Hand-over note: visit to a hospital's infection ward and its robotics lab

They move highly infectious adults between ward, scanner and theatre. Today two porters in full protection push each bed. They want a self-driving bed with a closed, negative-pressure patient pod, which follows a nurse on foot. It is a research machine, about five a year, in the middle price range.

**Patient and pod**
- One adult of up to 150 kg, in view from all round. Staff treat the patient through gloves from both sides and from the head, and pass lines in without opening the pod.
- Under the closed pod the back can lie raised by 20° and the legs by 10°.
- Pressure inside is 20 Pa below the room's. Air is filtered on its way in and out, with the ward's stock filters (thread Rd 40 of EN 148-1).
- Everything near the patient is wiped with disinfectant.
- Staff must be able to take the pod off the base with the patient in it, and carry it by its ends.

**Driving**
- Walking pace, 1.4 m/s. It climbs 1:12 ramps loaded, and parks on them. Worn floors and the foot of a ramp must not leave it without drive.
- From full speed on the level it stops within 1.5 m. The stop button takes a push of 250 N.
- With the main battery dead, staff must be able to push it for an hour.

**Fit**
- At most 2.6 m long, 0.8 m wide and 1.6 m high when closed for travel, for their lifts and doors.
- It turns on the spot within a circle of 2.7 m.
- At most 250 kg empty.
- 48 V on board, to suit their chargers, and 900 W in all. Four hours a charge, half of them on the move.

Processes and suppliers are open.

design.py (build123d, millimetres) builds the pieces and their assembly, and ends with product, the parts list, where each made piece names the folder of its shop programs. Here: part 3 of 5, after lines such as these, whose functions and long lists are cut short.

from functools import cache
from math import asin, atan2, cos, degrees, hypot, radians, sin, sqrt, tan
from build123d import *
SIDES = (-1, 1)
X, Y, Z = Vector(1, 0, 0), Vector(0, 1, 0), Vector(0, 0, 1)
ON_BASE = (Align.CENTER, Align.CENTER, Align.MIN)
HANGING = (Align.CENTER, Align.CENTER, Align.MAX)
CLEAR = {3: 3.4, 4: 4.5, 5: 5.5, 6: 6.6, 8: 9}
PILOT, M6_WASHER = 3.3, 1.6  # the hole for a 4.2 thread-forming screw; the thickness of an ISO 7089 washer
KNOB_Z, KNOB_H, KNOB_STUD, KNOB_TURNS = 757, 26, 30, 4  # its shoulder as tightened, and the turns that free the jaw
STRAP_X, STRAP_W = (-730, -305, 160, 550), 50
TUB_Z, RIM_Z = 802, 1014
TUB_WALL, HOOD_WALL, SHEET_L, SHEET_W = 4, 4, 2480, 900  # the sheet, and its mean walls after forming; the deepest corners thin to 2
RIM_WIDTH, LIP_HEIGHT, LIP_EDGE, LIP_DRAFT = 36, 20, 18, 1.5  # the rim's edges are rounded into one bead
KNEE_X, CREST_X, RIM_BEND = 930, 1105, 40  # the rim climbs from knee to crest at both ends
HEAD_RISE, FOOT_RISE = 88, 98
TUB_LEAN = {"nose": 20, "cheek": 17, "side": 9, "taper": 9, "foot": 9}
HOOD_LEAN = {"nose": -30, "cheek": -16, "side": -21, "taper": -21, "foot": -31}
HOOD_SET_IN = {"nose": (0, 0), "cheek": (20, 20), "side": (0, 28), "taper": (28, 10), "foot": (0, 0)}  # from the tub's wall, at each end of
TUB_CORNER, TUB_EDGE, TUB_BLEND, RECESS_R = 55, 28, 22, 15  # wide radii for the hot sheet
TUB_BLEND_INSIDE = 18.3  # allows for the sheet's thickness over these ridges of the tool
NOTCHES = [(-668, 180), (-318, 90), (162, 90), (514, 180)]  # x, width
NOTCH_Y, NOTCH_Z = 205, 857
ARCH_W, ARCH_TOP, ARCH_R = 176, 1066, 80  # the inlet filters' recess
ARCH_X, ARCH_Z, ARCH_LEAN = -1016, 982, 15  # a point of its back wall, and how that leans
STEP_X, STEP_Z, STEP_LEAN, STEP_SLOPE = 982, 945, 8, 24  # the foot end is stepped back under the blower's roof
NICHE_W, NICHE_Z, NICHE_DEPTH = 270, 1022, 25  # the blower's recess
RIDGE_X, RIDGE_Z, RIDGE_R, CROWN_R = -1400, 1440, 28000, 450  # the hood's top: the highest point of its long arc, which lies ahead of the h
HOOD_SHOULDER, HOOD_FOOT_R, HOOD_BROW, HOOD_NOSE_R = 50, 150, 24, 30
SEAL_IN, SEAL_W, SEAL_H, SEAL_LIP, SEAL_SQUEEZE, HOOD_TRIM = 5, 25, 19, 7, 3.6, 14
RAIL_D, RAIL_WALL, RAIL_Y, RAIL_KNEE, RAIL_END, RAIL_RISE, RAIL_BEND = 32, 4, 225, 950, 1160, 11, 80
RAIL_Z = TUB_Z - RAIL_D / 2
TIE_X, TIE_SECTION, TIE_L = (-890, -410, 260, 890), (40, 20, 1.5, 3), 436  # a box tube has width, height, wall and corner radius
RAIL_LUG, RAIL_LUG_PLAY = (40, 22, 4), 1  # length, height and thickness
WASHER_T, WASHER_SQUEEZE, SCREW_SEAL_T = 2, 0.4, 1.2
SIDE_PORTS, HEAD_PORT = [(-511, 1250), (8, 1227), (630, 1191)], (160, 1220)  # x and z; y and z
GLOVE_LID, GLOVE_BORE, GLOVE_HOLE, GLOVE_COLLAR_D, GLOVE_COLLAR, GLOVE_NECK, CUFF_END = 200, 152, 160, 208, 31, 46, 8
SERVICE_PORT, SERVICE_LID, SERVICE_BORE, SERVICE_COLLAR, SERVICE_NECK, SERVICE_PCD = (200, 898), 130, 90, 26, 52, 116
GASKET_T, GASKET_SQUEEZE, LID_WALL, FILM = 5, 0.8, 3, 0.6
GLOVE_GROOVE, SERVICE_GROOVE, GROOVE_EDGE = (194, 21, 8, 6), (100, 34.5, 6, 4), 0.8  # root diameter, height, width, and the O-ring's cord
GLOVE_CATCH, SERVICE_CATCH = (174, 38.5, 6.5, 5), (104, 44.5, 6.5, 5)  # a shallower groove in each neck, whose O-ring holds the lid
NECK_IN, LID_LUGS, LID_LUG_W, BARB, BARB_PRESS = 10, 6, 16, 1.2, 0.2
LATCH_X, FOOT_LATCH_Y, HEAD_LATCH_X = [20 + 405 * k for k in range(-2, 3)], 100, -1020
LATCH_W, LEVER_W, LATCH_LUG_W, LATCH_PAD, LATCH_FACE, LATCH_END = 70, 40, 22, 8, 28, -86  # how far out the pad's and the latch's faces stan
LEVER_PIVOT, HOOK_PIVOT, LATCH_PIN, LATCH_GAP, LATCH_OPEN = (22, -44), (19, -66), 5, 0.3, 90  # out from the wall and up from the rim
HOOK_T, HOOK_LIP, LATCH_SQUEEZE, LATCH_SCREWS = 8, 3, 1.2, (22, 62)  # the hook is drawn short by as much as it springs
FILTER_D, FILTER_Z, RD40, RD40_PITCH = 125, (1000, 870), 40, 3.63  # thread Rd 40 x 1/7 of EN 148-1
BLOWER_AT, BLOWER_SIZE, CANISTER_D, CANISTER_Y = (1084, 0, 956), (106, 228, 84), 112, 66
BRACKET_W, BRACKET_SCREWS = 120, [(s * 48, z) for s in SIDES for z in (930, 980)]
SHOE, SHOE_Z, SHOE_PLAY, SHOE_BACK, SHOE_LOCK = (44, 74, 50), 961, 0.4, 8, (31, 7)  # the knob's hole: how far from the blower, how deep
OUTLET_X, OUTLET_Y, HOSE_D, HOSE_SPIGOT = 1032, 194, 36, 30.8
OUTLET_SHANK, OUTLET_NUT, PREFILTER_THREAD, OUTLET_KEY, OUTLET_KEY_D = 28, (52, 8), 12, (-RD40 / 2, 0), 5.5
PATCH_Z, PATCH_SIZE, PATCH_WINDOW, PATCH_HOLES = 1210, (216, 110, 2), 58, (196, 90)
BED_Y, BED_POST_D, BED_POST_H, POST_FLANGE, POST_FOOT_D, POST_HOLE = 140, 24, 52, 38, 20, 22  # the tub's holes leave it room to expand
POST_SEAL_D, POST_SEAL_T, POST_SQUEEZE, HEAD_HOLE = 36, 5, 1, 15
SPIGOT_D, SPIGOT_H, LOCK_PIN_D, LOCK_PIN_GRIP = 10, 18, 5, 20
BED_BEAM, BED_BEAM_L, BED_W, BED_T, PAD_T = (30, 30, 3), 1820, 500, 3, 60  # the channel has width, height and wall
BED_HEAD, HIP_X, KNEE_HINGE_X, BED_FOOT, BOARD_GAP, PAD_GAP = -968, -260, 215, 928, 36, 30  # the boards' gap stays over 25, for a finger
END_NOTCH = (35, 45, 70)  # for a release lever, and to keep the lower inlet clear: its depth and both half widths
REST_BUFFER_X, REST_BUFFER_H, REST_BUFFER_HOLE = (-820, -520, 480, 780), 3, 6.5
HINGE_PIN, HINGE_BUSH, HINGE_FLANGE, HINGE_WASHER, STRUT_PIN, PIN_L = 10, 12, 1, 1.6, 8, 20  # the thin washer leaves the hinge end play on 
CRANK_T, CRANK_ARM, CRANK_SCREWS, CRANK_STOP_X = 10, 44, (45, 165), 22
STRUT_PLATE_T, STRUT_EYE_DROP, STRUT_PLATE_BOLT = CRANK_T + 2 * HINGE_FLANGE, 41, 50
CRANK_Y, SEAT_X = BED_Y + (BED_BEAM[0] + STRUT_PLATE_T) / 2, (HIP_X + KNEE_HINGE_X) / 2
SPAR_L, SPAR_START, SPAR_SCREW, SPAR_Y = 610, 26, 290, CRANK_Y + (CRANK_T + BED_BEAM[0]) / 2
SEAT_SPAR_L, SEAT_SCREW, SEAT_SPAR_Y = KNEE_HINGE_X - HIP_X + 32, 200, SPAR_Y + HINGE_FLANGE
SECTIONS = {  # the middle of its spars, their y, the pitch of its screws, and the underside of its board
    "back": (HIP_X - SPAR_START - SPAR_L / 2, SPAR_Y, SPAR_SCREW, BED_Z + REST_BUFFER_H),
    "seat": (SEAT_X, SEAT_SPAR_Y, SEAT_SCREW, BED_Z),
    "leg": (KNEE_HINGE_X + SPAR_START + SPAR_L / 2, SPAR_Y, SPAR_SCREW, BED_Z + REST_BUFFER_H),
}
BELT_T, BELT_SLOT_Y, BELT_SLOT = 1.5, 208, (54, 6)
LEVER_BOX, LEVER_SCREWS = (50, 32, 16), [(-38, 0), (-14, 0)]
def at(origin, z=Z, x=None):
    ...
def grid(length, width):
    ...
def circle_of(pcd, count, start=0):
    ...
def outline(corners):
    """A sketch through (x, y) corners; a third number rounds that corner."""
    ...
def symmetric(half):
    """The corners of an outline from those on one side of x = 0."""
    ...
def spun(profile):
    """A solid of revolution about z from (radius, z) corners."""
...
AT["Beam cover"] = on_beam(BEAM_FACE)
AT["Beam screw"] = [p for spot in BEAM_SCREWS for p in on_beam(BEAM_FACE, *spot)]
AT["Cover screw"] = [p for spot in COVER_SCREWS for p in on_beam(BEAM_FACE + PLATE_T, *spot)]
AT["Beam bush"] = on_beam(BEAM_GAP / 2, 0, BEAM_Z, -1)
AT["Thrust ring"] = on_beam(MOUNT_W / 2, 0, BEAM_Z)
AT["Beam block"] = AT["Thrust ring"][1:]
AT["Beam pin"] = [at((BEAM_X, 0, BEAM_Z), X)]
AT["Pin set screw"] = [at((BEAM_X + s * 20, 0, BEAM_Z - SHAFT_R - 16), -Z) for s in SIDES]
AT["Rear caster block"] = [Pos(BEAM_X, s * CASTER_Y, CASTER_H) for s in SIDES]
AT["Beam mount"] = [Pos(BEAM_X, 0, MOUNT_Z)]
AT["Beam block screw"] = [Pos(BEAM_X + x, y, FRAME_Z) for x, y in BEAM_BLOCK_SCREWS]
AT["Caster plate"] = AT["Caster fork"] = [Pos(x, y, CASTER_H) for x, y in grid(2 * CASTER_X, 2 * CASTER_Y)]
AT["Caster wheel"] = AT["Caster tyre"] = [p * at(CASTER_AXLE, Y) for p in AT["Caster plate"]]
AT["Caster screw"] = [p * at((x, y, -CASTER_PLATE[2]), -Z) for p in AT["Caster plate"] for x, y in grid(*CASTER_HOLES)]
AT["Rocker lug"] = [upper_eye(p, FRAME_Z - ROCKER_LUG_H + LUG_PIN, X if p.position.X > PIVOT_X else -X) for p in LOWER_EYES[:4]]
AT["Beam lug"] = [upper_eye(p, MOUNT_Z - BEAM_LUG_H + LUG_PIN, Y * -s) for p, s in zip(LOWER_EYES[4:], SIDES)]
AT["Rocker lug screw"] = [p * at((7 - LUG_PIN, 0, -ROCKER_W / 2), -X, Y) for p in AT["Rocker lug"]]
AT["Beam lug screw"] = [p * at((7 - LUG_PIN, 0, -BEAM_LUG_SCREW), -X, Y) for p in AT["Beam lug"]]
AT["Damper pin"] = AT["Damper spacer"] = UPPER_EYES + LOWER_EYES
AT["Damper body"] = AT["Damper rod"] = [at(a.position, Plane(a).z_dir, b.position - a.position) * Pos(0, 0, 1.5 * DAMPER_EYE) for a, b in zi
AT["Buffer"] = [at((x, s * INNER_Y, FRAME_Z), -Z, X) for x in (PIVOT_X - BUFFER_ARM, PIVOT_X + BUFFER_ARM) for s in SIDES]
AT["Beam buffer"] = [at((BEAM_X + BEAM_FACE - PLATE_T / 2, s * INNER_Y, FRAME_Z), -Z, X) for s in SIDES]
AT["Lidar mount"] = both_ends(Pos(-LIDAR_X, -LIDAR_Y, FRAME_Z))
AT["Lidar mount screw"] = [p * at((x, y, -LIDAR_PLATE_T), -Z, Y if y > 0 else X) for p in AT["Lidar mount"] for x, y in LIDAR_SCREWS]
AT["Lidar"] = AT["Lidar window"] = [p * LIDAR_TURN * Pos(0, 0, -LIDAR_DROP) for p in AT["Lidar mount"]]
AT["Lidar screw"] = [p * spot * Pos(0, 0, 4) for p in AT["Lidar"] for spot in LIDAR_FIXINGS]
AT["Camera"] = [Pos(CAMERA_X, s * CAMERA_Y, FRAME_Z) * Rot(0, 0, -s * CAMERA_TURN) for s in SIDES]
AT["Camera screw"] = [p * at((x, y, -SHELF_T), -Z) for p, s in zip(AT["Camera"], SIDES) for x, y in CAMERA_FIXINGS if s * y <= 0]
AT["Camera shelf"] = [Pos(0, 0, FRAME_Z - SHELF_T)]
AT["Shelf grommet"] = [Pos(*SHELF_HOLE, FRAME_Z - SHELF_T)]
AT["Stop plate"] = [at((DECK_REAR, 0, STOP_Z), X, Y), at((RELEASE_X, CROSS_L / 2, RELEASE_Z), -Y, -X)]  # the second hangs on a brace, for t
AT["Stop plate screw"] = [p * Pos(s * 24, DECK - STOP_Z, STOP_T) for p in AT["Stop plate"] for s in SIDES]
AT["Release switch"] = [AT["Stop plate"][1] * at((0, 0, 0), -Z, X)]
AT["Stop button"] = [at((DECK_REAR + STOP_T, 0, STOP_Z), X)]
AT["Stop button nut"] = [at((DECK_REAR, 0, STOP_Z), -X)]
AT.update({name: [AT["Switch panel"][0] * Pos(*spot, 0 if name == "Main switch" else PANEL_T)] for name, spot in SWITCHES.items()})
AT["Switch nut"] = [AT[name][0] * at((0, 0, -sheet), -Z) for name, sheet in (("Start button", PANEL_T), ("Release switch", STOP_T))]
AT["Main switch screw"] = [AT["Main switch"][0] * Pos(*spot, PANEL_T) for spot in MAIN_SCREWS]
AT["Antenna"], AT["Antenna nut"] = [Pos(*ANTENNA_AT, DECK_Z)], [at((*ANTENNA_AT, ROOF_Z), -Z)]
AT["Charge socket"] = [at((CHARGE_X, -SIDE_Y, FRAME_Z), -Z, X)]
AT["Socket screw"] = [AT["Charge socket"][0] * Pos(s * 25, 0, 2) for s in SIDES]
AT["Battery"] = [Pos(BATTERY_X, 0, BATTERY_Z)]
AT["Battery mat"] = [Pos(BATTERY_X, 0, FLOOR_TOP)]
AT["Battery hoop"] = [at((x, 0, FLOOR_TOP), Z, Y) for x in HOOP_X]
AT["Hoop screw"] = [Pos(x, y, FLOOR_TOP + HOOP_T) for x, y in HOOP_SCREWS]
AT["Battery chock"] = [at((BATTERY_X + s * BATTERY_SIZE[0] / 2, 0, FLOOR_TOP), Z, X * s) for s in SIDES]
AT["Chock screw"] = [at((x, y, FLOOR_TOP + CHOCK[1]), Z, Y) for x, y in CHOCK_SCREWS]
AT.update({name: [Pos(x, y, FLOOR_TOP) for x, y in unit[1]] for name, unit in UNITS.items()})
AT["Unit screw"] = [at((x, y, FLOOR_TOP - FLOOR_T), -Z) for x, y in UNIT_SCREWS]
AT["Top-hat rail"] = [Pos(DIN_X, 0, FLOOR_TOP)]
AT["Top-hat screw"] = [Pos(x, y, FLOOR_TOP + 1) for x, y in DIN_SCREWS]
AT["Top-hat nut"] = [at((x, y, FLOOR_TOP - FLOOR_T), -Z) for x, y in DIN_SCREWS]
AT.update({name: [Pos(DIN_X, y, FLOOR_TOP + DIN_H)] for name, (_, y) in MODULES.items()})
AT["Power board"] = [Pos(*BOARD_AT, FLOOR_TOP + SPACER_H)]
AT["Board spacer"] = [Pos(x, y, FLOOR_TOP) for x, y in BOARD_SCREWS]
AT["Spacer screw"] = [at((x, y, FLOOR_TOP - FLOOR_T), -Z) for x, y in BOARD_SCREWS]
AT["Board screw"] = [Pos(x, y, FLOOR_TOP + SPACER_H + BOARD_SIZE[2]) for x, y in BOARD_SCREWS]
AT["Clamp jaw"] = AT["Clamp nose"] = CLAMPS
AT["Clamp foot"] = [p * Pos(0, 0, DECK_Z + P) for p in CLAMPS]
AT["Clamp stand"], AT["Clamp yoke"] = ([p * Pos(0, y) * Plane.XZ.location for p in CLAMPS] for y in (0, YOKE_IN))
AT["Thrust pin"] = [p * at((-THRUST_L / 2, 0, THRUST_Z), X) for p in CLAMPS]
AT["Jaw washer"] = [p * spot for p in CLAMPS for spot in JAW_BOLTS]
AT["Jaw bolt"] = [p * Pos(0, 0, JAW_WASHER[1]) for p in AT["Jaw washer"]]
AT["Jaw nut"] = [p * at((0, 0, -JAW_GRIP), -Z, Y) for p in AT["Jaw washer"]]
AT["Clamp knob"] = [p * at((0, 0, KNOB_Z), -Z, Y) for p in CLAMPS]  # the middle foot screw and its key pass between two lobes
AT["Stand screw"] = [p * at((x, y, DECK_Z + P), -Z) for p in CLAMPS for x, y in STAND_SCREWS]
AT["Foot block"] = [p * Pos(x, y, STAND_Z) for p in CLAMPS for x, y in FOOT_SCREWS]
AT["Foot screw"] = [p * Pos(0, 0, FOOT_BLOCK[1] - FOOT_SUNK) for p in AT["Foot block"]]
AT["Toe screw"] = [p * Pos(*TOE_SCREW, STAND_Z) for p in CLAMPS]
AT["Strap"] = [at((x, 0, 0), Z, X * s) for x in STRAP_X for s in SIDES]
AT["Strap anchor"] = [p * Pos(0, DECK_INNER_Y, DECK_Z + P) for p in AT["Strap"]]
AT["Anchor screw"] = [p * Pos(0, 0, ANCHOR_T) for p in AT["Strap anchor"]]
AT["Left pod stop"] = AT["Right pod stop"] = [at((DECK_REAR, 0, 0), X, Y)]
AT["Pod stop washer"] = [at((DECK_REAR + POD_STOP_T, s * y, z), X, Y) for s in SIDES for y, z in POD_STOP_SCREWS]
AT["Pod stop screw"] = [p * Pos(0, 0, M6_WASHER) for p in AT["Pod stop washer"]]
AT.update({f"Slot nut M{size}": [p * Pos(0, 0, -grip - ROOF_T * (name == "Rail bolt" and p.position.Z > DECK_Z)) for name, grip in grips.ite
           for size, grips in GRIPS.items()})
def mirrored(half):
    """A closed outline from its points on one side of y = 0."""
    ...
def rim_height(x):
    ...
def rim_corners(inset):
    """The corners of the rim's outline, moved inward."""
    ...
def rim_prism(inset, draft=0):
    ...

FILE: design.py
def rim_section(lift):
    """Seen from the side: all that lies under the rim's surface, once that is moved up by lift."""
    line = []
    for way, rise in ((1, FOOT_RISE), (-1, HEAD_RISE)):
        shift = lift * tan(atan2(rise, CREST_X - KNEE_X) / 2)
        top = RIM_Z + rise + lift
        line += [(way * SHEET_L / 2, TUB_Z - 100), (way * SHEET_L / 2, top), (way * (CREST_X - shift), top, RIM_BEND + lift), (way * (KNEE_X - shift), RIM_Z + lift, RIM_BEND - lift)][::way]
    return outline(line)


def under_rim(lift):
    return extrude(Plane.XZ * rim_section(lift), SHEET_W / 2, both=True, mode=Mode.PRIVATE)


def wall(name, leans, side=-1):
    """The plane of a shell's outer wall, facing out. It passes through its stretch of the rim and leans outward by its angle."""
    first = {"nose": -1, "cheek": 0, "side": 1, "taper": 2, "foot": 3}[name]
    set_in = HOOD_SET_IN[name] if leans is HOOD_LEAN else (0, 0)
    a, b = [Vector(p.X, p.Y, rim_height(p.X)) for p in (rim_corners(RIM_WIDTH + more)[k] for k, more in enumerate(set_in, first))]
    lean, run = radians(leans[name]), b - a
    heading = atan2(-run.X, run.Y) + asin(run.Z * tan(lean) / hypot(run.X, run.Y))
    out, middle = Vector(cos(lean) * cos(heading), -side * cos(lean) * sin(heading), -sin(lean)), (a + b) / 2
    return Plane((middle.X, -side * middle.Y, middle.Z), x_dir=Z.cross(out), z_dir=out)


def on_wall(plane, x=None, y=None, z=None):
    """The place on a wall at two given coordinates."""
    o, n = plane.origin, plane.z_dir
    if x is None:
        x = o.X - (n.Y * (y - o.Y) + n.Z * (z - o.Z)) / n.X
    else:
        y = o.Y - (n.X * (x - o.X) + n.Z * (z - o.Z)) / n.Y
    return Plane((x, y, z), x_dir=plane.x_dir, z_dir=n).location


def edges_in(part, *planes, least=1):
    """The edges that lie in at least so many of the planes."""
    lies = lambda edge, p: all(abs((edge @ t - p.origin).dot(p.z_dir)) < 0.01 for t in (0, 0.4, 1))
    return [e for e in part.edges() if sum(lies(e, p) for p in planes) >= least]


def creases(part):
    """The edges at which two faces meet at an angle."""
    beside = {}
    for face in part.faces():
        for edge in face.edges():
            beside.setdefault(edge, []).append(face)
    return [e for e, f in beside.items() if len(f) == 2 and f[0].normal_at(e @ 0.5).dot(f[1].normal_at(e @ 0.5)) < 0.995]


ARCH_WALL = Plane((ARCH_X, 0, ARCH_Z), x_dir=-Y, z_dir=(-X).rotate(Axis.Y, -ARCH_LEAN))
STEP_WALL = Plane((STEP_X, 0, STEP_Z), x_dir=Y, z_dir=X.rotate(Axis.Y, STEP_LEAN))
STEP_ROOF = Plane((STEP_X, 0, STEP_Z), x_dir=Y, z_dir=X.rotate(Axis.Y, 90 - STEP_SLOPE))
NICHE_WALL = STEP_WALL.offset(-NICHE_DEPTH)


def recess(section, back, radius):
    """A pocket of that section, which ends at the back wall with a radius."""
    with BuildPart() as pocket:
        extrude(section, 300, both=True)
        split(bisect_by=back)
        fillet(edges_in(pocket.part, back), radius)
    return pocket.part


def doorway(width, top, radius, draft, grow):
    """The section of a recess that is open below and widens downward, grown all round."""
    half = width / 2 + grow * tan(radians(45 - draft / 2))
    return outline(symmetric([(half + (top + grow - TUB_Z + 40) * tan(radians(draft)), TUB_Z - 40), (half, top + grow, radius + grow)]))


@cache
def tub_body(inset):
    """The tub's outside, or with the wall as inset its inside, running on above the rim."""
    walls = {(n, s): wall(n, TUB_LEAN, s).offset(-inset) for n in TUB_LEAN for s in SIDES if s < 0 or n not in ("nose", "foot")}
    with BuildPart() as step:
        with Locations((1100, 0, 900)):
            Box(500, 900, 500)
        faces = [STEP_WALL.offset(-inset), STEP_ROOF.offset(-inset)]
        for plane in faces:
            split(bisect_by=plane)
        fillet(edges_in(step.part, *faces, least=2), 20 + inset)
    with BuildPart() as body:
        with Locations((0, 0, TUB_Z + inset)):
            Box(2500, 900, 360, align=ON_BASE)
        for plane in walls.values():
            split(bisect_by=plane, keep=Keep.BOTTOM)
        fillet(edges_in(body.part, *walls.values(), least=2), TUB_CORNER - inset)
        add(step.part, mode=Mode.SUBTRACT)
        under_top = lambda: [e for e in creases(body.part) if e.center().Z < TUB_Z + 350]
        fillet(under_top(), TUB_EDGE - inset)
        arch = doorway(ARCH_W, ARCH_TOP, ARCH_R, 3, inset)
        add(recess(Plane.YZ.offset(ARCH_X) * arch, ARCH_WALL.offset(-inset), RECESS_R + inset), mode=Mode.SUBTRACT)
        niche = doorway(NICHE_W, NICHE_Z, 40, 3, inset)
        add(recess(Plane.YZ.offset(STEP_X) * niche, NICHE_WALL.offset(-inset), RECESS_R + inset), mode=Mode.SUBTRACT)
        for x, width in NOTCHES:
            back = Plane((x, -NOTCH_Y, NOTCH_Z), z_dir=(-Y).rotate(Axis.X, 5)).offset(-inset)
            notch = recess(Plane.XZ.offset(NOTCH_Y) * Pos(x, 0) * doorway(width, NOTCH_Z, 16, 5, inset), back, RECESS_R + inset)
            add([notch, notch.mirror(Plane.XZ)], mode=Mode.SUBTRACT)
        fillet(under_top(), TUB_BLEND_INSIDE if inset else TUB_BLEND)
    return body.part


@cache
def tub_side(inset):
    """What lies under one face of the formed sheet: with no inset under its outside, with the wall under its inside."""
    sunk = TUB_WALL - inset
    with BuildPart() as under:
        add(rim_prism(sunk, LIP_DRAFT))
        add(under_rim(-sunk), mode=Mode.INTERSECT)
        at_rim = lambda: [e for e in creases(under.part) if e.center().Z > TUB_Z]
        fillet(at_rim(), LIP_EDGE - sunk)
        add(tub_body(inset), mode=Mode.SUBTRACT)
        fillet(at_rim(), LIP_EDGE - sunk)
    return under.part

@cache
def hood_body(inset):
    """The hood's outside, or with the wall as inset its inside, running on under the rim."""
    pair = lambda name: [wall(name, HOOD_LEAN, s).offset(-inset) for s in SIDES]
    nose, foot = (wall(name, HOOD_LEAN).offset(-inset) for name in ("nose", "foot"))
    with BuildPart() as body:
        with BuildSketch(Plane.YZ.offset(RIDGE_X)):
            with Locations((0, RIDGE_Z - CROWN_R)):
                Circle(CROWN_R - inset)
                Rectangle(2 * CROWN_R, CROWN_R, align=(Align.CENTER, Align.MAX), mode=Mode.SUBTRACT)
        revolve(axis=Axis((RIDGE_X, 0, RIDGE_Z - RIDGE_R), Y), revolution_arc=6)
        split(bisect_by=Plane.XY.offset(RIM_Z - 20))
        over_base = lambda: [e for e in creases(body.part) if e.center().Z > RIM_Z - 19]
        for plane in (*pair("side"), *pair("taper"), foot):
            split(bisect_by=plane, keep=Keep.BOTTOM)
        fillet(edges_in(body.part, *pair("side"), *pair("taper"), least=2), 400 - inset)
        fillet(max(edges_in(body.part, foot), key=lambda e: e.center().Z), HOOD_FOOT_R - inset)
        fillet([e for e in over_base() if e.center().X > RIDGE_X + 1], HOOD_SHOULDER - inset)
        for plane in (*pair("cheek"), nose):
            split(bisect_by=plane, keep=Keep.BOTTOM)
        fillet(edges_in(body.part, *pair("cheek"), nose, least=2), HOOD_NOSE_R - inset)
        fillet(over_base(), HOOD_BROW - inset)
    return body.part


@cache
def hood_side(inset):
    """What lies under the outside of the formed sheet, or with the wall as inset under its inside."""
    with BuildPart() as under:
        add(under_rim(SEAL_LIP + HOOD_WALL - inset))
        add(hood_body(inset))
        fillet([e for e in creases(under.part) if abs(e.center().X) < SHEET_L / 2 - 1 and abs(e.center().Y) < SHEET_W / 2 - 1], 12 + inset)
    return under.part


def make_tub():
    with BuildPart() as tub:
        add(tub_side(TUB_WALL))
        add([tub_side(0), under_rim(-LIP_HEIGHT) - rim_prism(LIP_EDGE)], mode=Mode.SUBTRACT)
        add([p * Pos(0, 0, 3) * hole(d, TUB_WALL + 6) for d, places in TUB_OPENINGS + TUB_HOLES for p in places], mode=Mode.SUBTRACT)
    return tub.part


def make_hood():
    with BuildPart() as hood:
        add(hood_side(0))
        add(rim_prism(HOOD_TRIM), mode=Mode.INTERSECT)
        add(hood_side(HOOD_WALL), mode=Mode.SUBTRACT)
        add([p * Pos(0, 0, 3) * hole(d, HOOD_WALL + 6) for d, places in ((GLOVE_HOLE, AT["Glove ring"]), (CLEAR[4], PATCH_FIXINGS)) for p in places], mode=Mode.SUBTRACT)
    return hood.part


def make_hood_seal():
    """A solid channel grips the hood's edge. The foam cushion under it is drawn free; the tub's rim squeezes it by a third."""
    with BuildPart() as seal:
        add(rim_prism(SEAL_IN))
        add(under_rim(SEAL_H), mode=Mode.INTERSECT)
        fillet([e for e in creases(seal.part) if e.center().Z > TUB_Z], 8)
        groove = (rim_prism(HOOD_TRIM) & under_rim(SEAL_LIP + HOOD_WALL)) - under_rim(SEAL_LIP)
        add([under_rim(-SEAL_SQUEEZE), rim_prism(SEAL_IN + SEAL_W), groove], mode=Mode.SUBTRACT)
    return seal.part


def make_screw_seal():  # drawn as squeezed
    return spun(ring(12, 4.2, 0, SCREW_SEAL_T))


def make_hood_plate():
    length, width, thickness = PATCH_SIZE
    with BuildPart() as patch:
        add(plate(oblong(length, width, 10), thickness, (CLEAR[4], grid(*PATCH_HOLES)), (2.5, grid(PATCH_WINDOW + 22, PATCH_WINDOW + 14))))
        add(slab(PATCH_WINDOW, PATCH_WINDOW, thickness, 3), mode=Mode.SUBTRACT)
    return patch.part


AT["Tub"] = AT["Hood"] = AT["Hood seal"] = ONCE
AT["Hood plate"] = [on_wall(wall("foot", HOOD_LEAN), y=0, z=PATCH_Z)]
PATCH_FIXINGS = [AT["Hood plate"][0] * Pos(spot) for spot in grid(*PATCH_HOLES)]
AT["Hood plate screw"] = [p * Pos(0, 0, PATCH_SIZE[2]) for p in PATCH_FIXINGS]
AT["Hood screw seal"] = [p * at((0, 0, -HOOD_WALL), -Z) for p in PATCH_FIXINGS]
AT["Hood plate nut"] = [p * Pos(0, 0, SCREW_SEAL_T) for p in AT["Hood screw seal"]]


# ---------------------------------------------------------------- Ports: z points out of the wall
def neck_radius(lid):
    return lid / 2 - NECK_IN


def port_groove(r, groove):
    """The corners of an O-ring's groove in a barrel of radius r, from below; its edges are broken for the rubber."""
    root, middle, width, _ = groove
    low, high = middle - width / 2, middle + width / 2
    return [(r, low - GROOVE_EDGE), (r - GROOVE_EDGE, low), (root / 2, low), (root / 2, high), (r - GROOVE_EDGE, high), (r, high + GROOVE_EDGE)]


def port_film(end, *barrels):
    """Rubber that is stretched across a port, and down to end. Each barrel, from below, has a radius, a top and its grooves."""
    def face(t):
        corners, start = [], end
        for r, top, *grooves in barrels:
            corners.append((r + t, start))
            for root, middle, width, _ in grooves:
                low, high = middle - width / 2 + t, middle + width / 2 - t
                corners += [(r + t, low), (root / 2 + t, low), (root / 2 + t, high), (r + t, high)]
            start = top + t
            corners.append((r + t, start))
        return corners + [(0, start)]

    return spun(face(0) + face(FILM)[::-1])


def make_port_o_ring(groove):
    """As stretched by an eighth. Its middle lies under the groove's edge, and it locks the rubber there. The lids' rings are hollow"""
    root, _, _, cord = groove
    return Torus((root + cord) / 2 + FILM, cord / 2)


def make_glove_ring():
    """It is bonded by its spigot and by a flat land, which is 12 wide or more on the hood's narrow cheeks."""
    bore, spigot, neck, collar = GLOVE_BORE / 2, GLOVE_HOLE / 2 - 0.1, neck_radius(GLOVE_LID), GLOVE_COLLAR_D / 2
    return spun([(bore, 1 - HOOD_WALL), (bore + 1, -HOOD_WALL), (spigot - 0.5, -HOOD_WALL), (spigot, 0.5 - HOOD_WALL), (spigot, 0), (collar, 0), *port_groove(collar, GLOVE_GROOVE),
                 (collar, GLOVE_COLLAR - 1.5), (collar - 1.5, GLOVE_COLLAR), (neck, GLOVE_COLLAR), *port_groove(neck, GLOVE_CATCH), (neck, GLOVE_NECK - 1), (neck - 1, GLOVE_NECK),
                 (neck - 4.5, GLOVE_NECK), (neck - 5.5, GLOVE_NECK - 1), (neck - 5.5, 7), (bore, 2)])


def make_glove():
    """Stowed: its sleeve is drawn flat across the port."""
    return port_film(CUFF_END, (GLOVE_COLLAR_D / 2, GLOVE_COLLAR, GLOVE_GROOVE), (neck_radius(GLOVE_LID), GLOVE_NECK, GLOVE_CATCH))


def port_lid(d, skirt, finger, spread, top, catch):
    """It seats on z = 0, on a neck of height top, and rises in a wide bevel to its crown. Lugs inside the skirt pass 0.8 clear of the barrier's rubber, and snap behind
    the neck's hollow O-ring, which gives way to each with 6 N. Three finger holes pull the lid off with 40 N, or 20 to 60 if lid and rubber stray by 0.5."""
    r, neck, crown, t = d / 2, neck_radius(d), 8, 3
    root, middle, _, cord = catch
    crest = root / 2 + FILM + cord
    guide, tip = crest + 0.6, crest - BARB
    hook = middle - top - FILM - (sqrt(2) - 1) * cord / 2 - BARB + BARB_PRESS  # from here the barb's face rises at 45 degrees against the O-ring
    with BuildPart() as lug:
        revolve(Plane.XZ * outline([(guide, 0), (guide, hook + guide - tip), (tip, hook, 0.5), (tip, hook - 0.6, 0.5), (guide, hook - 3.6), (r - 2, hook - 3.6), (r - 2, 0)]), Axis.Z, degrees(LID_LUG_W / tip))
    with BuildPart() as lid:
        add(spun([(0, crown - t), (neck - 12, crown - t), (neck - 4, 0), (r - LID_WALL, 0), (r - LID_WALL, 3 - skirt), (r - LID_WALL + 0.5, -skirt), (r, -skirt), (r, 1.5, 4), (0.8 * r, crown, 6), (0, crown)]))
        with PolarLocations(0, LID_LUGS):
            add(lug.part)
        cut(hole(finger, t), [p * Pos(0, 0, crown) for p in circle_of(spread, 3, 105)])
    return lid.part


def make_glove_lid():
    return port_lid(GLOVE_LID, GLOVE_NECK - GLOVE_COLLAR - 1, 24, 62, GLOVE_NECK, GLOVE_CATCH)


def make_service_ring():
    bore, neck, r = SERVICE_BORE / 2, neck_radius(SERVICE_LID), SERVICE_LID / 2 + 3
    with BuildPart() as port:
        add(spun([(bore, 0), (r, 0), (r, SERVICE_COLLAR - 2), (r - 2, SERVICE_COLLAR), (neck, SERVICE_COLLAR), *port_groove(neck, SERVICE_GROOVE), *port_groove(neck, SERVICE_CATCH),
                  (neck, SERVICE_NECK - 1), (neck - 1, SERVICE_NECK), (bore + 1, SERVICE_NECK), (bore, SERVICE_NECK - 1)]))
        cut(hole(PILOT, 14), [p * at((0, 0, 0), -Z) for p in circle_of(SERVICE_PCD, 4, 45)])
    return port.part


def make_service_gasket():
    with BuildPart() as gasket:
        add(spun(ring(SERVICE_LID + 18, SERVICE_BORE, 0, GASKET_T)))
        cut(hole(CLEAR[5], GASKET_T), [p * Pos(0, 0, GASKET_T) for p in circle_of(SERVICE_PCD, 4, 45)])
    return gasket.part


def make_service_membrane():
    return port_film(SERVICE_COLLAR + 2, (neck_radius(SERVICE_LID), SERVICE_NECK, SERVICE_GROOVE, SERVICE_CATCH))


def make_service_lid():
    return port_lid(SERVICE_LID, SERVICE_NECK - SERVICE_COLLAR, 18, 48, SERVICE_NECK, SERVICE_CATCH)


INSIDE = at((0, 0, -TUB_WALL), -Z, X)  # from a place on the tub's outside to the one behind it
ON_SEAL = INSIDE * Pos(0, 0, SCREW_SEAL_T)
AT["Glove ring"] = AT["Glove"] = [p for s in SIDES for p in [on_wall(wall("side", HOOD_LEAN, s), x=x, z=z) for x, z in SIDE_PORTS] + [on_wall(wall("cheek", HOOD_LEAN, s), y=s * HEAD_PORT[0], z=HEAD_PORT[1])]]
AT["Cuff O-ring"], AT["Glove lid O-ring"] = ([p * Pos(0, 0, groove[1]) for p in AT["Glove"]] for groove in (GLOVE_GROOVE, GLOVE_CATCH))
AT["Glove lid"] = [p * Pos(0, 0, GLOVE_NECK + FILM) for p in AT["Glove"]]
AT["Service gasket"] = [on_wall(wall("cheek", TUB_LEAN, s), y=s * SERVICE_PORT[0], z=SERVICE_PORT[1]) for s in SIDES]
AT["Service ring"] = AT["Service membrane"] = [p * Pos(0, 0, GASKET_T - GASKET_SQUEEZE) for p in AT["Service gasket"]]
AT["Service O-ring"], AT["Service lid O-ring"] = ([p * Pos(0, 0, groove[1]) for p in AT["Service ring"]] for groove in (SERVICE_GROOVE, SERVICE_CATCH))
AT["Service lid"] = [p * Pos(0, 0, SERVICE_NECK + FILM) for p in AT["Service ring"]]
SERVICE_FIXINGS = [p * spot for p in AT["Service gasket"] for spot in circle_of(SERVICE_PCD, 4, 45)]
AT["Service screw"] = [p * ON_SEAL for p in SERVICE_FIXINGS]


# ---------------------------------------------------------------- Latches: from where the tub's wall meets the rim, x along the rim, y up and z outward
# Draw latches. The lever turns on the base's lug and carries the hook, whose lip catches behind the seal's solid channel. Pressed down, the lever draws the hook in by 11
# and goes 6 past dead centre. The foam pushes back with about 100 N a latch, which springs the hook by 1.2; the handle then takes about 25 N.
LEVER_AXIS, HOOK_AXIS = at((0, *LEVER_PIVOT[::-1]), -X), at((0, *HOOK_PIVOT[::-1]), X)
LEVER_EYE, HOOK_EYE = LATCH_FACE - LEVER_PIVOT[0], LATCH_FACE - HOOK_PIVOT[0]
RAMP = Vector(HEAD_RISE, 0, CREST_X - KNEE_X).normalized()  # square to the rim where it climbs to the head


def latch_place(name, side, x=None, y=None):
    """Its x follows the rim, also where that climbs."""
    face = wall(name, TUB_LEAN, side)
    along = (RAMP if name == "cheek" else Z).cross(face.z_dir)
    return at(on_wall(face, x, y, rim_height(CREST_X if x is None else x)).position, face.z_dir, along) * Rot(-TUB_LEAN[name], 0, 0)


def under_latch(name, across, down):
    """A place on the outside of that wall."""
    lean = tan(radians(TUB_LEAN[name]))
    return at((across, -down, -down * lean), (0, -lean, 1), X)


def latch_screws(name):
    return [under_latch(name, s * LATCH_SCREWS[0], LATCH_SCREWS[1]) for s in SIDES]


def across_latch(corners, width, mode=Mode.ADD):
    """Extrudes a section through (out, up) corners to both sides, in the part in hand."""
    extrude(Plane.ZY * outline(corners), width / 2, both=True, mode=mode)


def latch_base(name):
    """A pad with a lug. The shut lever lies on the pad, the open one on the lug's face."""
    front, low, high = LATCH_FACE + LATCH_GAP, LEVER_PIVOT[1] - LEVER_EYE, LEVER_PIVOT[1] + 7.5
    with BuildPart() as base:
        with BuildSketch(under_latch(name, 0, 59)):
            RectangleRounded(LATCH_W + 24, 58, 10)
        with BuildSketch(Pos(0, -56, LATCH_PAD)):
            RectangleRounded(LATCH_W + 6, 44, 5)
        loft(ruled=True)
        across_latch([(LATCH_PAD, low), (front, low, 7), (front, high, 3), (LATCH_PAD, high)], LATCH_LUG_W)
        cut(hole(LATCH_PIN + LATCH_GAP, LATCH_LUG_W), [LEVER_AXIS * Pos(0, 0, LATCH_LUG_W / 2)])
        cut(hole(PILOT, 14), [p * at((0, 0, 0), -Z) for p in latch_screws(name)])
    return base.part


def make_latch_lever():
    """It straddles the lug, and widens under the hook's legs into the handle, on which the open hook rests."""
    (out, up), seat_, root = LEVER_PIVOT, HOOK_PIVOT[1] - HOOK_EYE, LEVER_PIVOT[1] - LEVER_EYE - LATCH_GAP
    with BuildPart() as lever:
        across_latch([(LATCH_FACE, seat_ - 3), (LATCH_FACE, up + LEVER_EYE, 5.5), (out - LEVER_EYE, up + LEVER_EYE, 5.5), (out - LEVER_EYE, up - 8), (LATCH_PAD, -62), (LATCH_PAD, -70),
                      (LATCH_FACE - 8, seat_ - 3)], LEVER_W)
        across_latch([(LATCH_FACE - 8, seat_), (LATCH_FACE, seat_), (LATCH_FACE, seat_ - 5), (LATCH_FACE + 3, LATCH_END, 1.5), (LATCH_FACE - 3, LATCH_END, 2), (LATCH_FACE - 8, seat_ - 3)], LATCH_W)
        across_latch([(0, root), (2 * out, root), (2 * out, 0), (0, 0)], LATCH_LUG_W + 2 * LATCH_GAP, Mode.SUBTRACT)
        cut(hole(LATCH_PIN + 0.15, LEVER_W), [axis * Pos(0, 0, LEVER_W / 2) for axis in (LEVER_AXIS, HOOK_AXIS)])
    return lever.part


def latch_hook(tilt):
    """Its top is turned by tilt, to lie flat on the seal."""
    catch, back, under = RIM_WIDTH - SEAL_IN - SEAL_W - LATCH_GAP, RIM_WIDTH + 1, SEAL_H - LATCH_SQUEEZE
    top = [(back + HOOK_T, -30, 8), (back + HOOK_T, under + HOOK_T, 13), (catch - 5, under + HOOK_T, 5), (catch - 5, under - HOOK_LIP, 1.5), (catch, under - HOOK_LIP, 1.5),
           (catch, under), (back, under, 7), (back, -26, 4)]
    inner, low, fork = HOOK_PIVOT[0] - 6, HOOK_PIVOT[1] - HOOK_EYE + LATCH_GAP, LEVER_PIVOT[1] + 10
    legs = [(inner + 4, -39, 8), (inner, -58), (inner, low, 5), (LATCH_FACE, low, HOOK_EYE + 0.5), (LATCH_FACE, -46, 8)]
    with BuildPart() as hook:
        across_latch([(p.X, p.Y, *c[2:]) for c in top for p in [Vector(c[:2]).rotate(Axis.Z, tilt)]] + legs, LATCH_W)
        across_latch([(0, LATCH_END), (2 * back, LATCH_END), (2 * back, fork), (0, fork)], LEVER_W + 2 * LATCH_GAP, Mode.SUBTRACT)
        cut(hole(LATCH_PIN + LATCH_GAP, LATCH_W), [HOOK_AXIS * Pos(0, 0, LATCH_W / 2)])
    return hook.part


def make_latch_base():
    return latch_base("side")


def make_head_latch_base():
    return latch_base("cheek")


def make_latch():
    return latch_hook(0)


def make_head_latch():
    return latch_hook(degrees(asin(-RAMP.dot(Plane(AT["Head latch"][0]).z_dir))))


AT["Latch base"] = AT["Latch"] = [latch_place("side", s, x) for s in SIDES for x in LATCH_X] + [latch_place("foot", -1, y=s * FOOT_LATCH_Y) for s in SIDES]
AT["Head latch base"] = AT["Head latch"] = [latch_place("cheek", s, HEAD_LATCH_X) for s in SIDES]
AT["Latch lever"] = AT["Latch"] + AT["Head latch"]
AT["Latch pin"] = [p * HOOK_AXIS * Pos(0, 0, -LATCH_W / 2) for p in AT["Latch lever"]]
AT["Lever pin"] = [p * LEVER_AXIS * Pos(0, 0, -LEVER_W / 2) for p in AT["Latch lever"]]
LATCH_FIXINGS = [p * spot for base, name in (("Latch base", "side"), ("Head latch base", "cheek")) for p in AT[base] for spot in latch_screws(name)]
AT["Latch screw"] = [p * ON_SEAL for p in LATCH_FIXINGS]


# ---------------------------------------------------------------- Air: in through the head's filters, out through hoses, filters and blower
def make_inlet_filter():
    """The pleated medium behind the grille isn't drawn."""
    r = FILTER_D / 2
    with BuildPart() as case:
        add(spun([(16, -18), (RD40 / 2, -18), (RD40 / 2, 0), (30, 0), (r, 12), (r, 46, 5), (r - 10, 46), (r - 12, 43), (0, 43), (0, 38), (r - 3, 38), (r - 3, 14), (16, 2)]))
        with BuildSketch(Plane.XY.offset(44)):
            for radius in range(48, 8, -7):
                Circle(radius)
                Circle(radius - 4, mode=Mode.SUBTRACT)
            with PolarLocations(0, 2, 45, 180):
                Rectangle(2 * r, 2.5, mode=Mode.SUBTRACT)
        extrude(amount=-7, mode=Mode.SUBTRACT)
        add(spun([(0, 43), (6, 43), (5, 46, 2), (0, 46)]))
    return case.part


def make_filter_nut():
    """Its flange is cemented to the tub, so that the filter is changed from outside."""
    return spun([(RD40 / 2, 0), (33, 0), (33, 3, 1), (25, 3), (25, 14, 2), (RD40 / 2, 14)])


def make_wall_gasket():
    """Its notch passes an outlet's key."""
    with BuildPart() as gasket:
        add(spun(ring(56, RD40, 0, WASHER_T)))
        cut(hole(OUTLET_KEY_D, WASHER_T), [(*OUTLET_KEY, WASHER_T)])
    return gasket.part


def hose_socket(floor, tip):
    """The section of the groove that takes a hose's end, and of the spigot inside it."""
    r = HOSE_SPIGOT / 2
    return [(HOSE_D / 2, floor), (r, floor), (r, tip - 2), (r - 1, tip), (13, tip)]


def make_outlet_coupling():
    """A key on its neck lies in a notch of the tub, so that the hose can't turn it; a nut of its own draws it onto the gasket."""
    with BuildPart() as coupling:
        add(spun([(13, -OUTLET_SHANK), (RD40 / 2, -OUTLET_SHANK), (RD40 / 2, 0), (28, 0), (28, 12, 2), (24, 12), (24, 16), (27, 16), (26, 38, 3), (HOSE_D / 2, 38), *hose_socket(22, 49)]))
        with Locations(OUTLET_KEY):
            Cylinder(OUTLET_KEY_D / 2 - 0.2, TUB_WALL + 1, align=HANGING)
        cut(hole(5, 16), [p * Pos(0, 0, 38) for p in circle_of(55, 12)])  # grip flutes
    return coupling.part


def make_outlet_prefilter():
    """It seats on the coupling's end, clear of the nut, and is changed without loosening either."""
    with BuildPart() as case:
        add(spun([(RD40 / 2, 0), (26, 0), (36, 8), (36, 26, 3), (0, 26), (0, 23), (33, 23), (33, 15), (13, 15), (13, PREFILTER_THREAD), (RD40 / 2, PREFILTER_THREAD)]))
        cut(hole(14, 4), [p * Pos(0, 0, 26) for p in circle_of(42, 7)])
    return case.part


CANISTERS = [at((10, s * CANISTER_Y, -BLOWER_SIZE[2] / 2 - 10), (0.14, s * 0.1, -1)) for s in SIDES]
BLOWER_FIXINGS = [at((-BLOWER_SIZE[0] / 2, s * 24, 0), -X) for s in SIDES]
BLOWER_FACE = at((BLOWER_SIZE[0] / 2, 0, 8), X, Y)
BLOWER_OUTLET = BLOWER_FACE * Pos(-56, 4)


def make_blower():
    """Only its air duct is drawn inside."""
    depth, width, height = BLOWER_SIZE
    with BuildPart() as blower:
        extrude(Plane.YZ * outline(symmetric([(width / 2, -height / 2, 20), (width / 2 - 4, height / 2, 28)])), depth / 2, both=True)
        fillet(blower.edges().group_by(Axis.X)[-1], 9)
        extrude(Plane.YZ.offset(-depth / 2) * outline(symmetric([(8, -height / 2 - 42, 7), (9, -height / 2 - 14, 10), (36, 1 - height / 2)])), depth - 24)  # the keel between the filters
        with BuildSketch(BLOWER_FACE):  # the seam of its fascia
            with Locations((8, 0)):
                RectangleRounded(188, 50, 6)
                RectangleRounded(186, 48, 5, mode=Mode.SUBTRACT)
        extrude(amount=-1, mode=Mode.SUBTRACT)
        with Locations(*CANISTERS):
            Cylinder(28, 20, align=HANGING)
        with Locations(BLOWER_OUTLET):
            add(spun([(0, -10), (26, -10), (26, 6, 2), (22, 6), (22, 20, 2), (0, 20)]))
        cut(spun([(0, 20), (17, 20), (17, -50), (0, -50)]), [BLOWER_OUTLET])
        cut(spun([(0, 0), (RD40 / 2, 0), (RD40 / 2, -16), (15, -16), (15, -50), (0, -50)]), CANISTERS)
        with Locations((4, 0, 2)):
            Box(50, width - 50, 44, mode=Mode.SUBTRACT)
        cut(hole(5, 10), BLOWER_FIXINGS)
    return blower.part


def make_blower_display():
    return slab(66, 46, 1.5, 3)


def make_blower_keys():
    with BuildPart() as keys:
        extrude(outline([(-22, -19, 4), (15, -19, 4), (22, 19, 4), (-22, 19, 4)]), 1.5)
        with Locations((-3, 9), (-3, -9)):
            add(slab(22, 11, 2.5, 4))
    return keys.part


def make_exhaust_filter():
    r = CANISTER_D / 2
    return spun([(15, -14), (RD40 / 2, -14), (RD40 / 2, 0), (r - 2, 3, 4), (r - 2, 26), (r, 26), (r, 34, 3), (36, 40), (35, 44, 1), (26, 44), (26, 52), (RD40 / 2, 52), (RD40 / 2, 39), (r - 5, 31), (r - 5, 7), (15, 4)])


def make_hose_nipple():
    return spun([(13, -12), (RD40 / 2, -12), (RD40 / 2, 0), (25, 0), (25, 8, 2), (22, 8), (22, 20, 2), (HOSE_D / 2, 20), *hose_socket(4, 22)])


def make_left_hose():
    start, end = Plane(AT["Outlet coupling"][0] * Pos(0, 0, 22)), Plane(AT["Hose nipple"][0] * Pos(0, 0, 4))
    way = Edge.make_spline([start.offset(28).origin, (1108, -176, 828), (1132, -166, 768), (1146, -126, 733), (1136, -88, 768), end.offset(20).origin], [start.z_dir, -end.z_dir])
    ribs = 2 * round(way.length / 12)
    stations = [start, *(Plane(way @ (k / ribs), z_dir=way % (k / ribs)) for k in range(ribs + 1)), Plane(end.origin, z_dir=-end.z_dir)]
    radii = [HOSE_D / 2, *(HOSE_D / 2 + k % 2 for k in range(ribs + 1)), HOSE_D / 2]
    square = [Plane(p.origin, x_dir=X - p.z_dir * p.z_dir.X, z_dir=p.z_dir) for p in stations]
    with BuildPart() as hose:
        add(Solid.make_loft([Wire.make_circle(r, p) for r, p in zip(radii, square)], ruled=True))
        add(Solid.make_loft([Wire.make_circle(HOSE_D / 2 - 3, p) for p in square], ruled=True), mode=Mode.SUBTRACT)
    return hose.part


def make_right_hose():
    return mirror(make_left_hose(), Plane.XZ)

BLOWER_BACK = BLOWER_AT[0] - BLOWER_SIZE[0] / 2
SHOE_TIP = Pos(BLOWER_BACK - SHOE_LOCK[0], 0, SHOE_Z - SHOE[2] / 2 + SHOE_LOCK[1])  # where the knob's stud bears
SHOE_NUT = SHOE_TIP * Pos(0, 0, -SHOE_LOCK[1] - 8)


def make_blower_shoe():
    """It stays on the blower's back and plugs into the bracket."""
    length, width, height = SHOE
    back = Plane((BLOWER_BACK, 0, SHOE_Z), x_dir=-Y, z_dir=-X)
    with BuildPart() as shoe:
        with BuildSketch(back):
            RectangleRounded(width, height, 4)
        extrude(amount=length)
        chamfer(shoe.edges().group_by(Axis.X)[0], 1.5)
        extrude(back.offset(SHOE_BACK) * outline(symmetric([(width / 2 - 4, SHOE_LOCK[1] + 6 - height / 2, 3), (width / 2 - 4, height / 2 - 4, 3)])), length, mode=Mode.SUBTRACT)
        cut(hole(CLEAR[5], SHOE_BACK), AT["Blower washer"])
        cut(hole(CLEAR[8], SHOE_LOCK[1]), [SHOE_TIP])
    return shoe.part


def make_blower_bracket():
    """It stays on the tub. The knob under it enters the shoe and jams it against the socket's roof; six turns free the blower, which then pulls straight out."""
    back = lambda z, out=0: (on_wall(NICHE_WALL, y=0, z=z).position.X + out, z)
    front, low, high = BLOWER_BACK, BLOWER_AT[2] - 38, BLOWER_AT[2] + BLOWER_SIZE[2] / 2 + SHOE_PLAY
    floor, roof = SHOE_Z - SHOE[2] / 2 - 2 * SHOE_PLAY, SHOE_Z + SHOE[2] / 2
    with BuildPart() as bracket:
        extrude(Plane.XZ * outline([back(low), (front, low, 3), (front, high), back(high - 4)]), BRACKET_W / 2, both=True)
        extrude(Plane.XZ * outline([back(floor, 5), (front, floor), (front, roof), back(roof, 5)]), SHOE[1] / 2 + SHOE_PLAY, both=True, mode=Mode.SUBTRACT)
        extrude(Plane.XZ * outline([(front - 12, high - 6), (front, high - 6), (front, high), (front + 84, high), (front + 84, high + 12), (front - 12, high + 12, 3)]), 31, both=True)
        cut(slab(58, 8, 76, 1), [at((front + 84, 0, high + 6), -X, Y)])  # the tongue is a flat tube
        cut(hole(PILOT, 14), [p * at((0, 0, 0), -Z) for p in BRACKET_FIXINGS])
        cut(hole(CLEAR[8], KNOB_STUD), [SHOE_TIP])
        with BuildSketch(SHOE_NUT):
            RegularPolygon(13.4 / 2, 6, major_radius=False)
        extrude(amount=8, mode=Mode.SUBTRACT)
    return bracket.part


INLETS = [on_wall(ARCH_WALL, y=0, z=z) for z in FILTER_Z]
OUTLETS = [at((OUTLET_X, s * OUTLET_Y, STEP_Z + (OUTLET_X - STEP_X) * tan(radians(STEP_SLOPE))), STEP_ROOF.z_dir, Y) for s in SIDES]
AT["Wall gasket"] = INLETS + OUTLETS
AT["Inlet filter"], AT["Outlet coupling"] = ([p * Pos(0, 0, WASHER_T - WASHER_SQUEEZE) for p in ports] for ports in (INLETS, OUTLETS))
AT["Filter nut"], AT["Outlet nut"] = ([p * INSIDE for p in ports] for ports in (INLETS, OUTLETS))
AT["Outlet prefilter"] = [p * at((0, 0, PREFILTER_THREAD - OUTLET_SHANK), -Z, X) for p in AT["Outlet coupling"]]
AT["Hose ring"] = [p * Pos(0, 0, 38) for p in AT["Outlet coupling"]]
AT["Blower"] = [Pos(BLOWER_AT)]
AT["Blower display"], AT["Blower keys"] = ([Pos(BLOWER_AT) * BLOWER_FACE * Pos(x, 0)] for x in (12, 76))
AT["Exhaust filter"] = [Pos(BLOWER_AT) * p for p in CANISTERS]
AT["Hose nipple"] = [p * Pos(0, 0, 52) for p in AT["Exhaust filter"]]
AT["Left hose"] = AT["Right hose"] = AT["Blower bracket"] = AT["Blower shoe"] = ONCE
AT["Blower washer"], AT["Blower screw"] = ([Pos(BLOWER_AT) * p * Pos(0, 0, SHOE_BACK + washer) for p in BLOWER_FIXINGS] for washer in (0, 1))
AT["Blower nut"], AT["Blower knob"] = [SHOE_NUT], [SHOE_TIP * at((0, 0, -KNOB_STUD), -Z)]
BRACKET_FIXINGS = [on_wall(NICHE_WALL, y=y, z=z) for y, z in BRACKET_SCREWS]
AT["Bracket screw"] = [p * ON_SEAL for p in BRACKET_FIXINGS]
TUB_FIXINGS = LATCH_FIXINGS + SERVICE_FIXINGS + BRACKET_FIXINGS
AT["Tub screw seal"] = [p * INSIDE for p in TUB_FIXINGS]

# ---------------------------------------------------------------- Carrying rail and bed
RAIL_TIP = RAIL_Z + (RAIL_END - RAIL_KNEE) * tan(radians(RAIL_RISE))


def make_rail_half():
    with BuildPart() as rail:
        with BuildLine():
            FilletPolyline([(x, s * RAIL_Y, z) for s in SIDES for x, z in [(RAIL_END, RAIL_TIP), (RAIL_KNEE, RAIL_Z), (0, RAIL_Z)][::s]], radius=RAIL_BEND)
        with BuildSketch(Plane((0, -RAIL_Y, RAIL_Z), z_dir=X)):
            Circle(RAIL_D / 2)
            Circle(RAIL_D / 2 - RAIL_WALL, mode=Mode.SUBTRACT)
        sweep()
    return rail.part


def box_tube(section, length):
    """Along y, with its top at z = 0."""
    width, height, t, corner = section
    with BuildPart() as tube:
        with BuildSketch(Plane.XZ):
            with Locations((0, -height / 2)):
                RectangleRounded(width, height, corner)
                RectangleRounded(width - 2 * t, height - 2 * t, corner - t, mode=Mode.SUBTRACT)
        extrude(amount=length / 2, both=True)
    return tube.part


def make_rail_tie():
    with BuildPart() as tie:
        add(box_tube(TIE_SECTION, TIE_L))
        cut(hole(RAIL_D, TIE_SECTION[0]), [at((TIE_SECTION[0] / 2, s * RAIL_Y, -RAIL_D / 2), X) for s in SIDES])
        cut(counterbored(8, TIE_SECTION[1], HEAD_HOLE, TIE_SECTION[1] / 2), [at((0, s * BED_Y, -TIE_SECTION[1]), -Z) for s in SIDES])
    return tie.part


def make_rail_lug():
    """Welded under the rail before and behind a cross rail of the deck, so that the pod can't slide."""
    length, height, thickness = RAIL_LUG
    return plate([(0, 0), (0, -height / 2), (5, -height, 2), (14, -height, 3), (length, -4), (length, 0)], thickness)


def make_sealing_washer():
    return spun(ring(POST_SEAL_D, POST_FOOT_D + 1, 0, POST_SEAL_T))


LOCK_PIN_Z = BED_POST_H + BED_BEAM[2] + LOCK_PIN_D / 2 + 0.2


def make_bed_post():
    """Its foot passes through the tub and stands on the rail's tie, so that the bolt's 15 N m clamp metal only; the flange presses the washer onto the floor with 1 MPa.
    The bed lies loose on its shoulder, over the spigot, and serves as the jig while the bolts are tightened."""
    foot, flange, r, spigot = POST_FOOT_D / 2, POST_FLANGE / 2, BED_POST_D / 2, SPIGOT_D / 2
    step, tip = TUB_WALL + POST_SEAL_T - POST_SQUEEZE, BED_POST_H + SPIGOT_H
    with BuildPart() as post:
        add(spun([(0, 0), (foot - 0.5, 0), (foot, 0.5), (foot, step), (flange - 0.5, step), (flange, step + 0.5), (flange, step + 3), (r, step + 6), (r, BED_POST_H - 1), (r - 1, BED_POST_H),
                  (spigot, BED_POST_H), (spigot, tip - 4), (spigot - 2, tip), (0, tip)]))
        cut(tapped(8, 17), [at((0, 0, 0), -Z)])
        cut(hole(LOCK_PIN_D + 0.1, BED_POST_D), [at((0, r, LOCK_PIN_Z), Y)])
    return post.part


def make_lock_pin():
    """Its button lets the two balls sink. With the rests raised, the four pins are pulled by hand and the whole bed lifts out of the tub."""
    r = LOCK_PIN_D / 2 - 0.02
    with BuildPart() as pin:
        add(spun([(0, -LOCK_PIN_GRIP - 6), (r, -LOCK_PIN_GRIP - 6, 1), (r, 0), (5, 0), (5, 16), (11, 19), (11, 23, 1), (3, 23), (3, 28, 1), (0, 28)]))
        with Locations(*[(s * (r - 0.6), 0, -LOCK_PIN_GRIP - 0.3) for s in SIDES]):
            Sphere(1)
    return pin.part


# Beams and spars are open channels, which can be wiped all round. Each runs along y, is open toward +x, and has its top at z = 0.
MID_WEB = -BED_BEAM[1] / 2
SEAT_WEB = [(HINGE_PIN + 0.1, x) for x in (HIP_X, KNEE_HINGE_X)] + [(CLEAR[8], SEAT_X + s * STRUT_PLATE_BOLT) for s in SIDES]


def bed_channel(length, top, web, bottom=()):
    """With holes in its flanges and its web, each a diameter and a y."""
    width, height, t = BED_BEAM
    with BuildPart() as channel:
        with BuildSketch(Plane.XZ):
            with Locations((0, MID_WEB)):
                Rectangle(width, height)
            with Locations((t, MID_WEB)):
                Rectangle(width, height - 2 * t, mode=Mode.SUBTRACT)
        extrude(amount=length / 2, both=True)
        for holes, face in ((top, Location()), (web, at((-width / 2, 0, MID_WEB), -X)), (bottom, at((0, 0, -height), -Z))):
            for d, y in holes:
                cut(hole(d, t), [Pos(0, y) * face])
    return channel.part


def make_right_bed_beam():
    """The end posts locate it; the middle ones only carry."""
    return bed_channel(BED_BEAM_L, [(REST_BUFFER_HOLE, x) for x in REST_BUFFER_X], SEAT_WEB, [(SPIGOT_D + play, x) for x, play in zip(TIE_X, (0.5, 3, 3, 0.5))])


def make_left_bed_beam():
    return mirror(make_right_bed_beam(), Plane.XZ)


def make_spar():
    return bed_channel(SPAR_L, [(CLEAR[6], k * SPAR_SCREW) for k in (-1, 0, 1)], [(CLEAR[6], s * (SPAR_L / 2 + SPAR_START - d)) for s in SIDES for d in CRANK_SCREWS])


def make_seat_spar():
    """Back to back with a beam, it makes the fork for both cranks."""
    return bed_channel(SEAT_SPAR_L, [(CLEAR[6], k * SEAT_SCREW) for k in (-1, 0, 1)], [(d, x - SEAT_X) for d, x in SEAT_WEB])


def bed_outline(section, gap):
    """Seen from above; gap is left at each hinge."""
    half, (deep, narrow, wide) = BED_W / 2, END_NOTCH
    corners = {"back": [(BED_HEAD + deep, narrow), (BED_HEAD, wide), (BED_HEAD, 105), (BED_HEAD + 115, half), (HIP_X - gap, half)], "seat": [(HIP_X + gap, half), (KNEE_HINGE_X - gap, half)],
               "leg": [(KNEE_HINGE_X + gap, half), (BED_FOOT - 200, half), (BED_FOOT, half - 25), (BED_FOOT, wide), (BED_FOOT - deep, narrow)]}[section]
    return [(x, y, 20) for x, y in mirrored(corners)]


BOARD_FIXINGS = {section: [(middle + k * pitch, s * y) for k in (-1, 0, 1) for s in SIDES] for section, (middle, y, pitch, _) in SECTIONS.items()}
LEVERS = {section: at((end - way * END_NOTCH[0], 0, SECTIONS[section][3]), Z, X * way) for section, end, way in (("back", BED_HEAD, -1), ("leg", BED_FOOT, 1))}


def bed_board(section):
    """It overhangs its spars by 54. 500 N on a rest's side or corner make 51 MPa at most, and the whole patient sitting on a rest's end 92, where it yields at 240. Its edges are deburred."""
    with BuildPart() as board:
        add(plate(bed_outline(section, BOARD_GAP / 2), BED_T, (CLEAR[6], BOARD_FIXINGS[section])))
        cut(slab(*BELT_SLOT, BED_T, 2.5), [(SECTIONS[section][0], s * BELT_SLOT_Y) for s in SIDES])
        if section in LEVERS:
            cut(hole(CLEAR[4], BED_T), [((LEVERS[section] * Pos(spot)).position.X, 0, BED_T) for spot in LEVER_SCREWS])
    return board.part


def make_back_board():
    return bed_board("back")


def make_seat_board():
    return bed_board("seat")


def make_leg_board():
    return bed_board("leg")


def make_pad(section):
    with BuildPart() as pad:
        extrude(outline(bed_outline(section, PAD_GAP / 2)), PAD_T)
        fillet(pad.edges().group_by(Axis.Z)[-1], 15)
    return pad.part


def make_belt():
    """It lies buckled round a pad, on a board whose top is z = 0. Each end has a toggle under the board, which goes through its slot edgewise: the belt comes off for washing."""
    band = lambda t: [(BELT_SLOT_Y + t - BELT_T / 2, -BED_T), (BELT_SLOT_Y + t - BELT_T / 2, BELT_T - t), (BED_W / 2 + t, BELT_T - t), (BED_W / 2 + t, PAD_T + t, 15 + t)]
    with BuildPart() as belt:
        extrude(Plane.YZ * outline(symmetric(band(BELT_T)) + symmetric(band(0))[::-1]), STRAP_W / 2, both=True)
        with Locations((0, 0, PAD_T)):
            add(slab(STRAP_W + 8, 70, 12, 6, 3))
        with Locations(*[(0, s * BELT_SLOT_Y, -BED_T - 3) for s in SIDES]):
            add(slab(STRAP_W + 16, 20, 3, 4))
    return belt.part


def make_rest_buffer():
    r, t = REST_BUFFER_HOLE / 2, BED_BEAM[2]
    return spun([(0, -t - 4), (r - 1, -t - 4), (r + 0.6, -t), (r, -t), (r, 0), (10, 0), (10, REST_BUFFER_H, 1.5), (0, REST_BUFFER_H)])
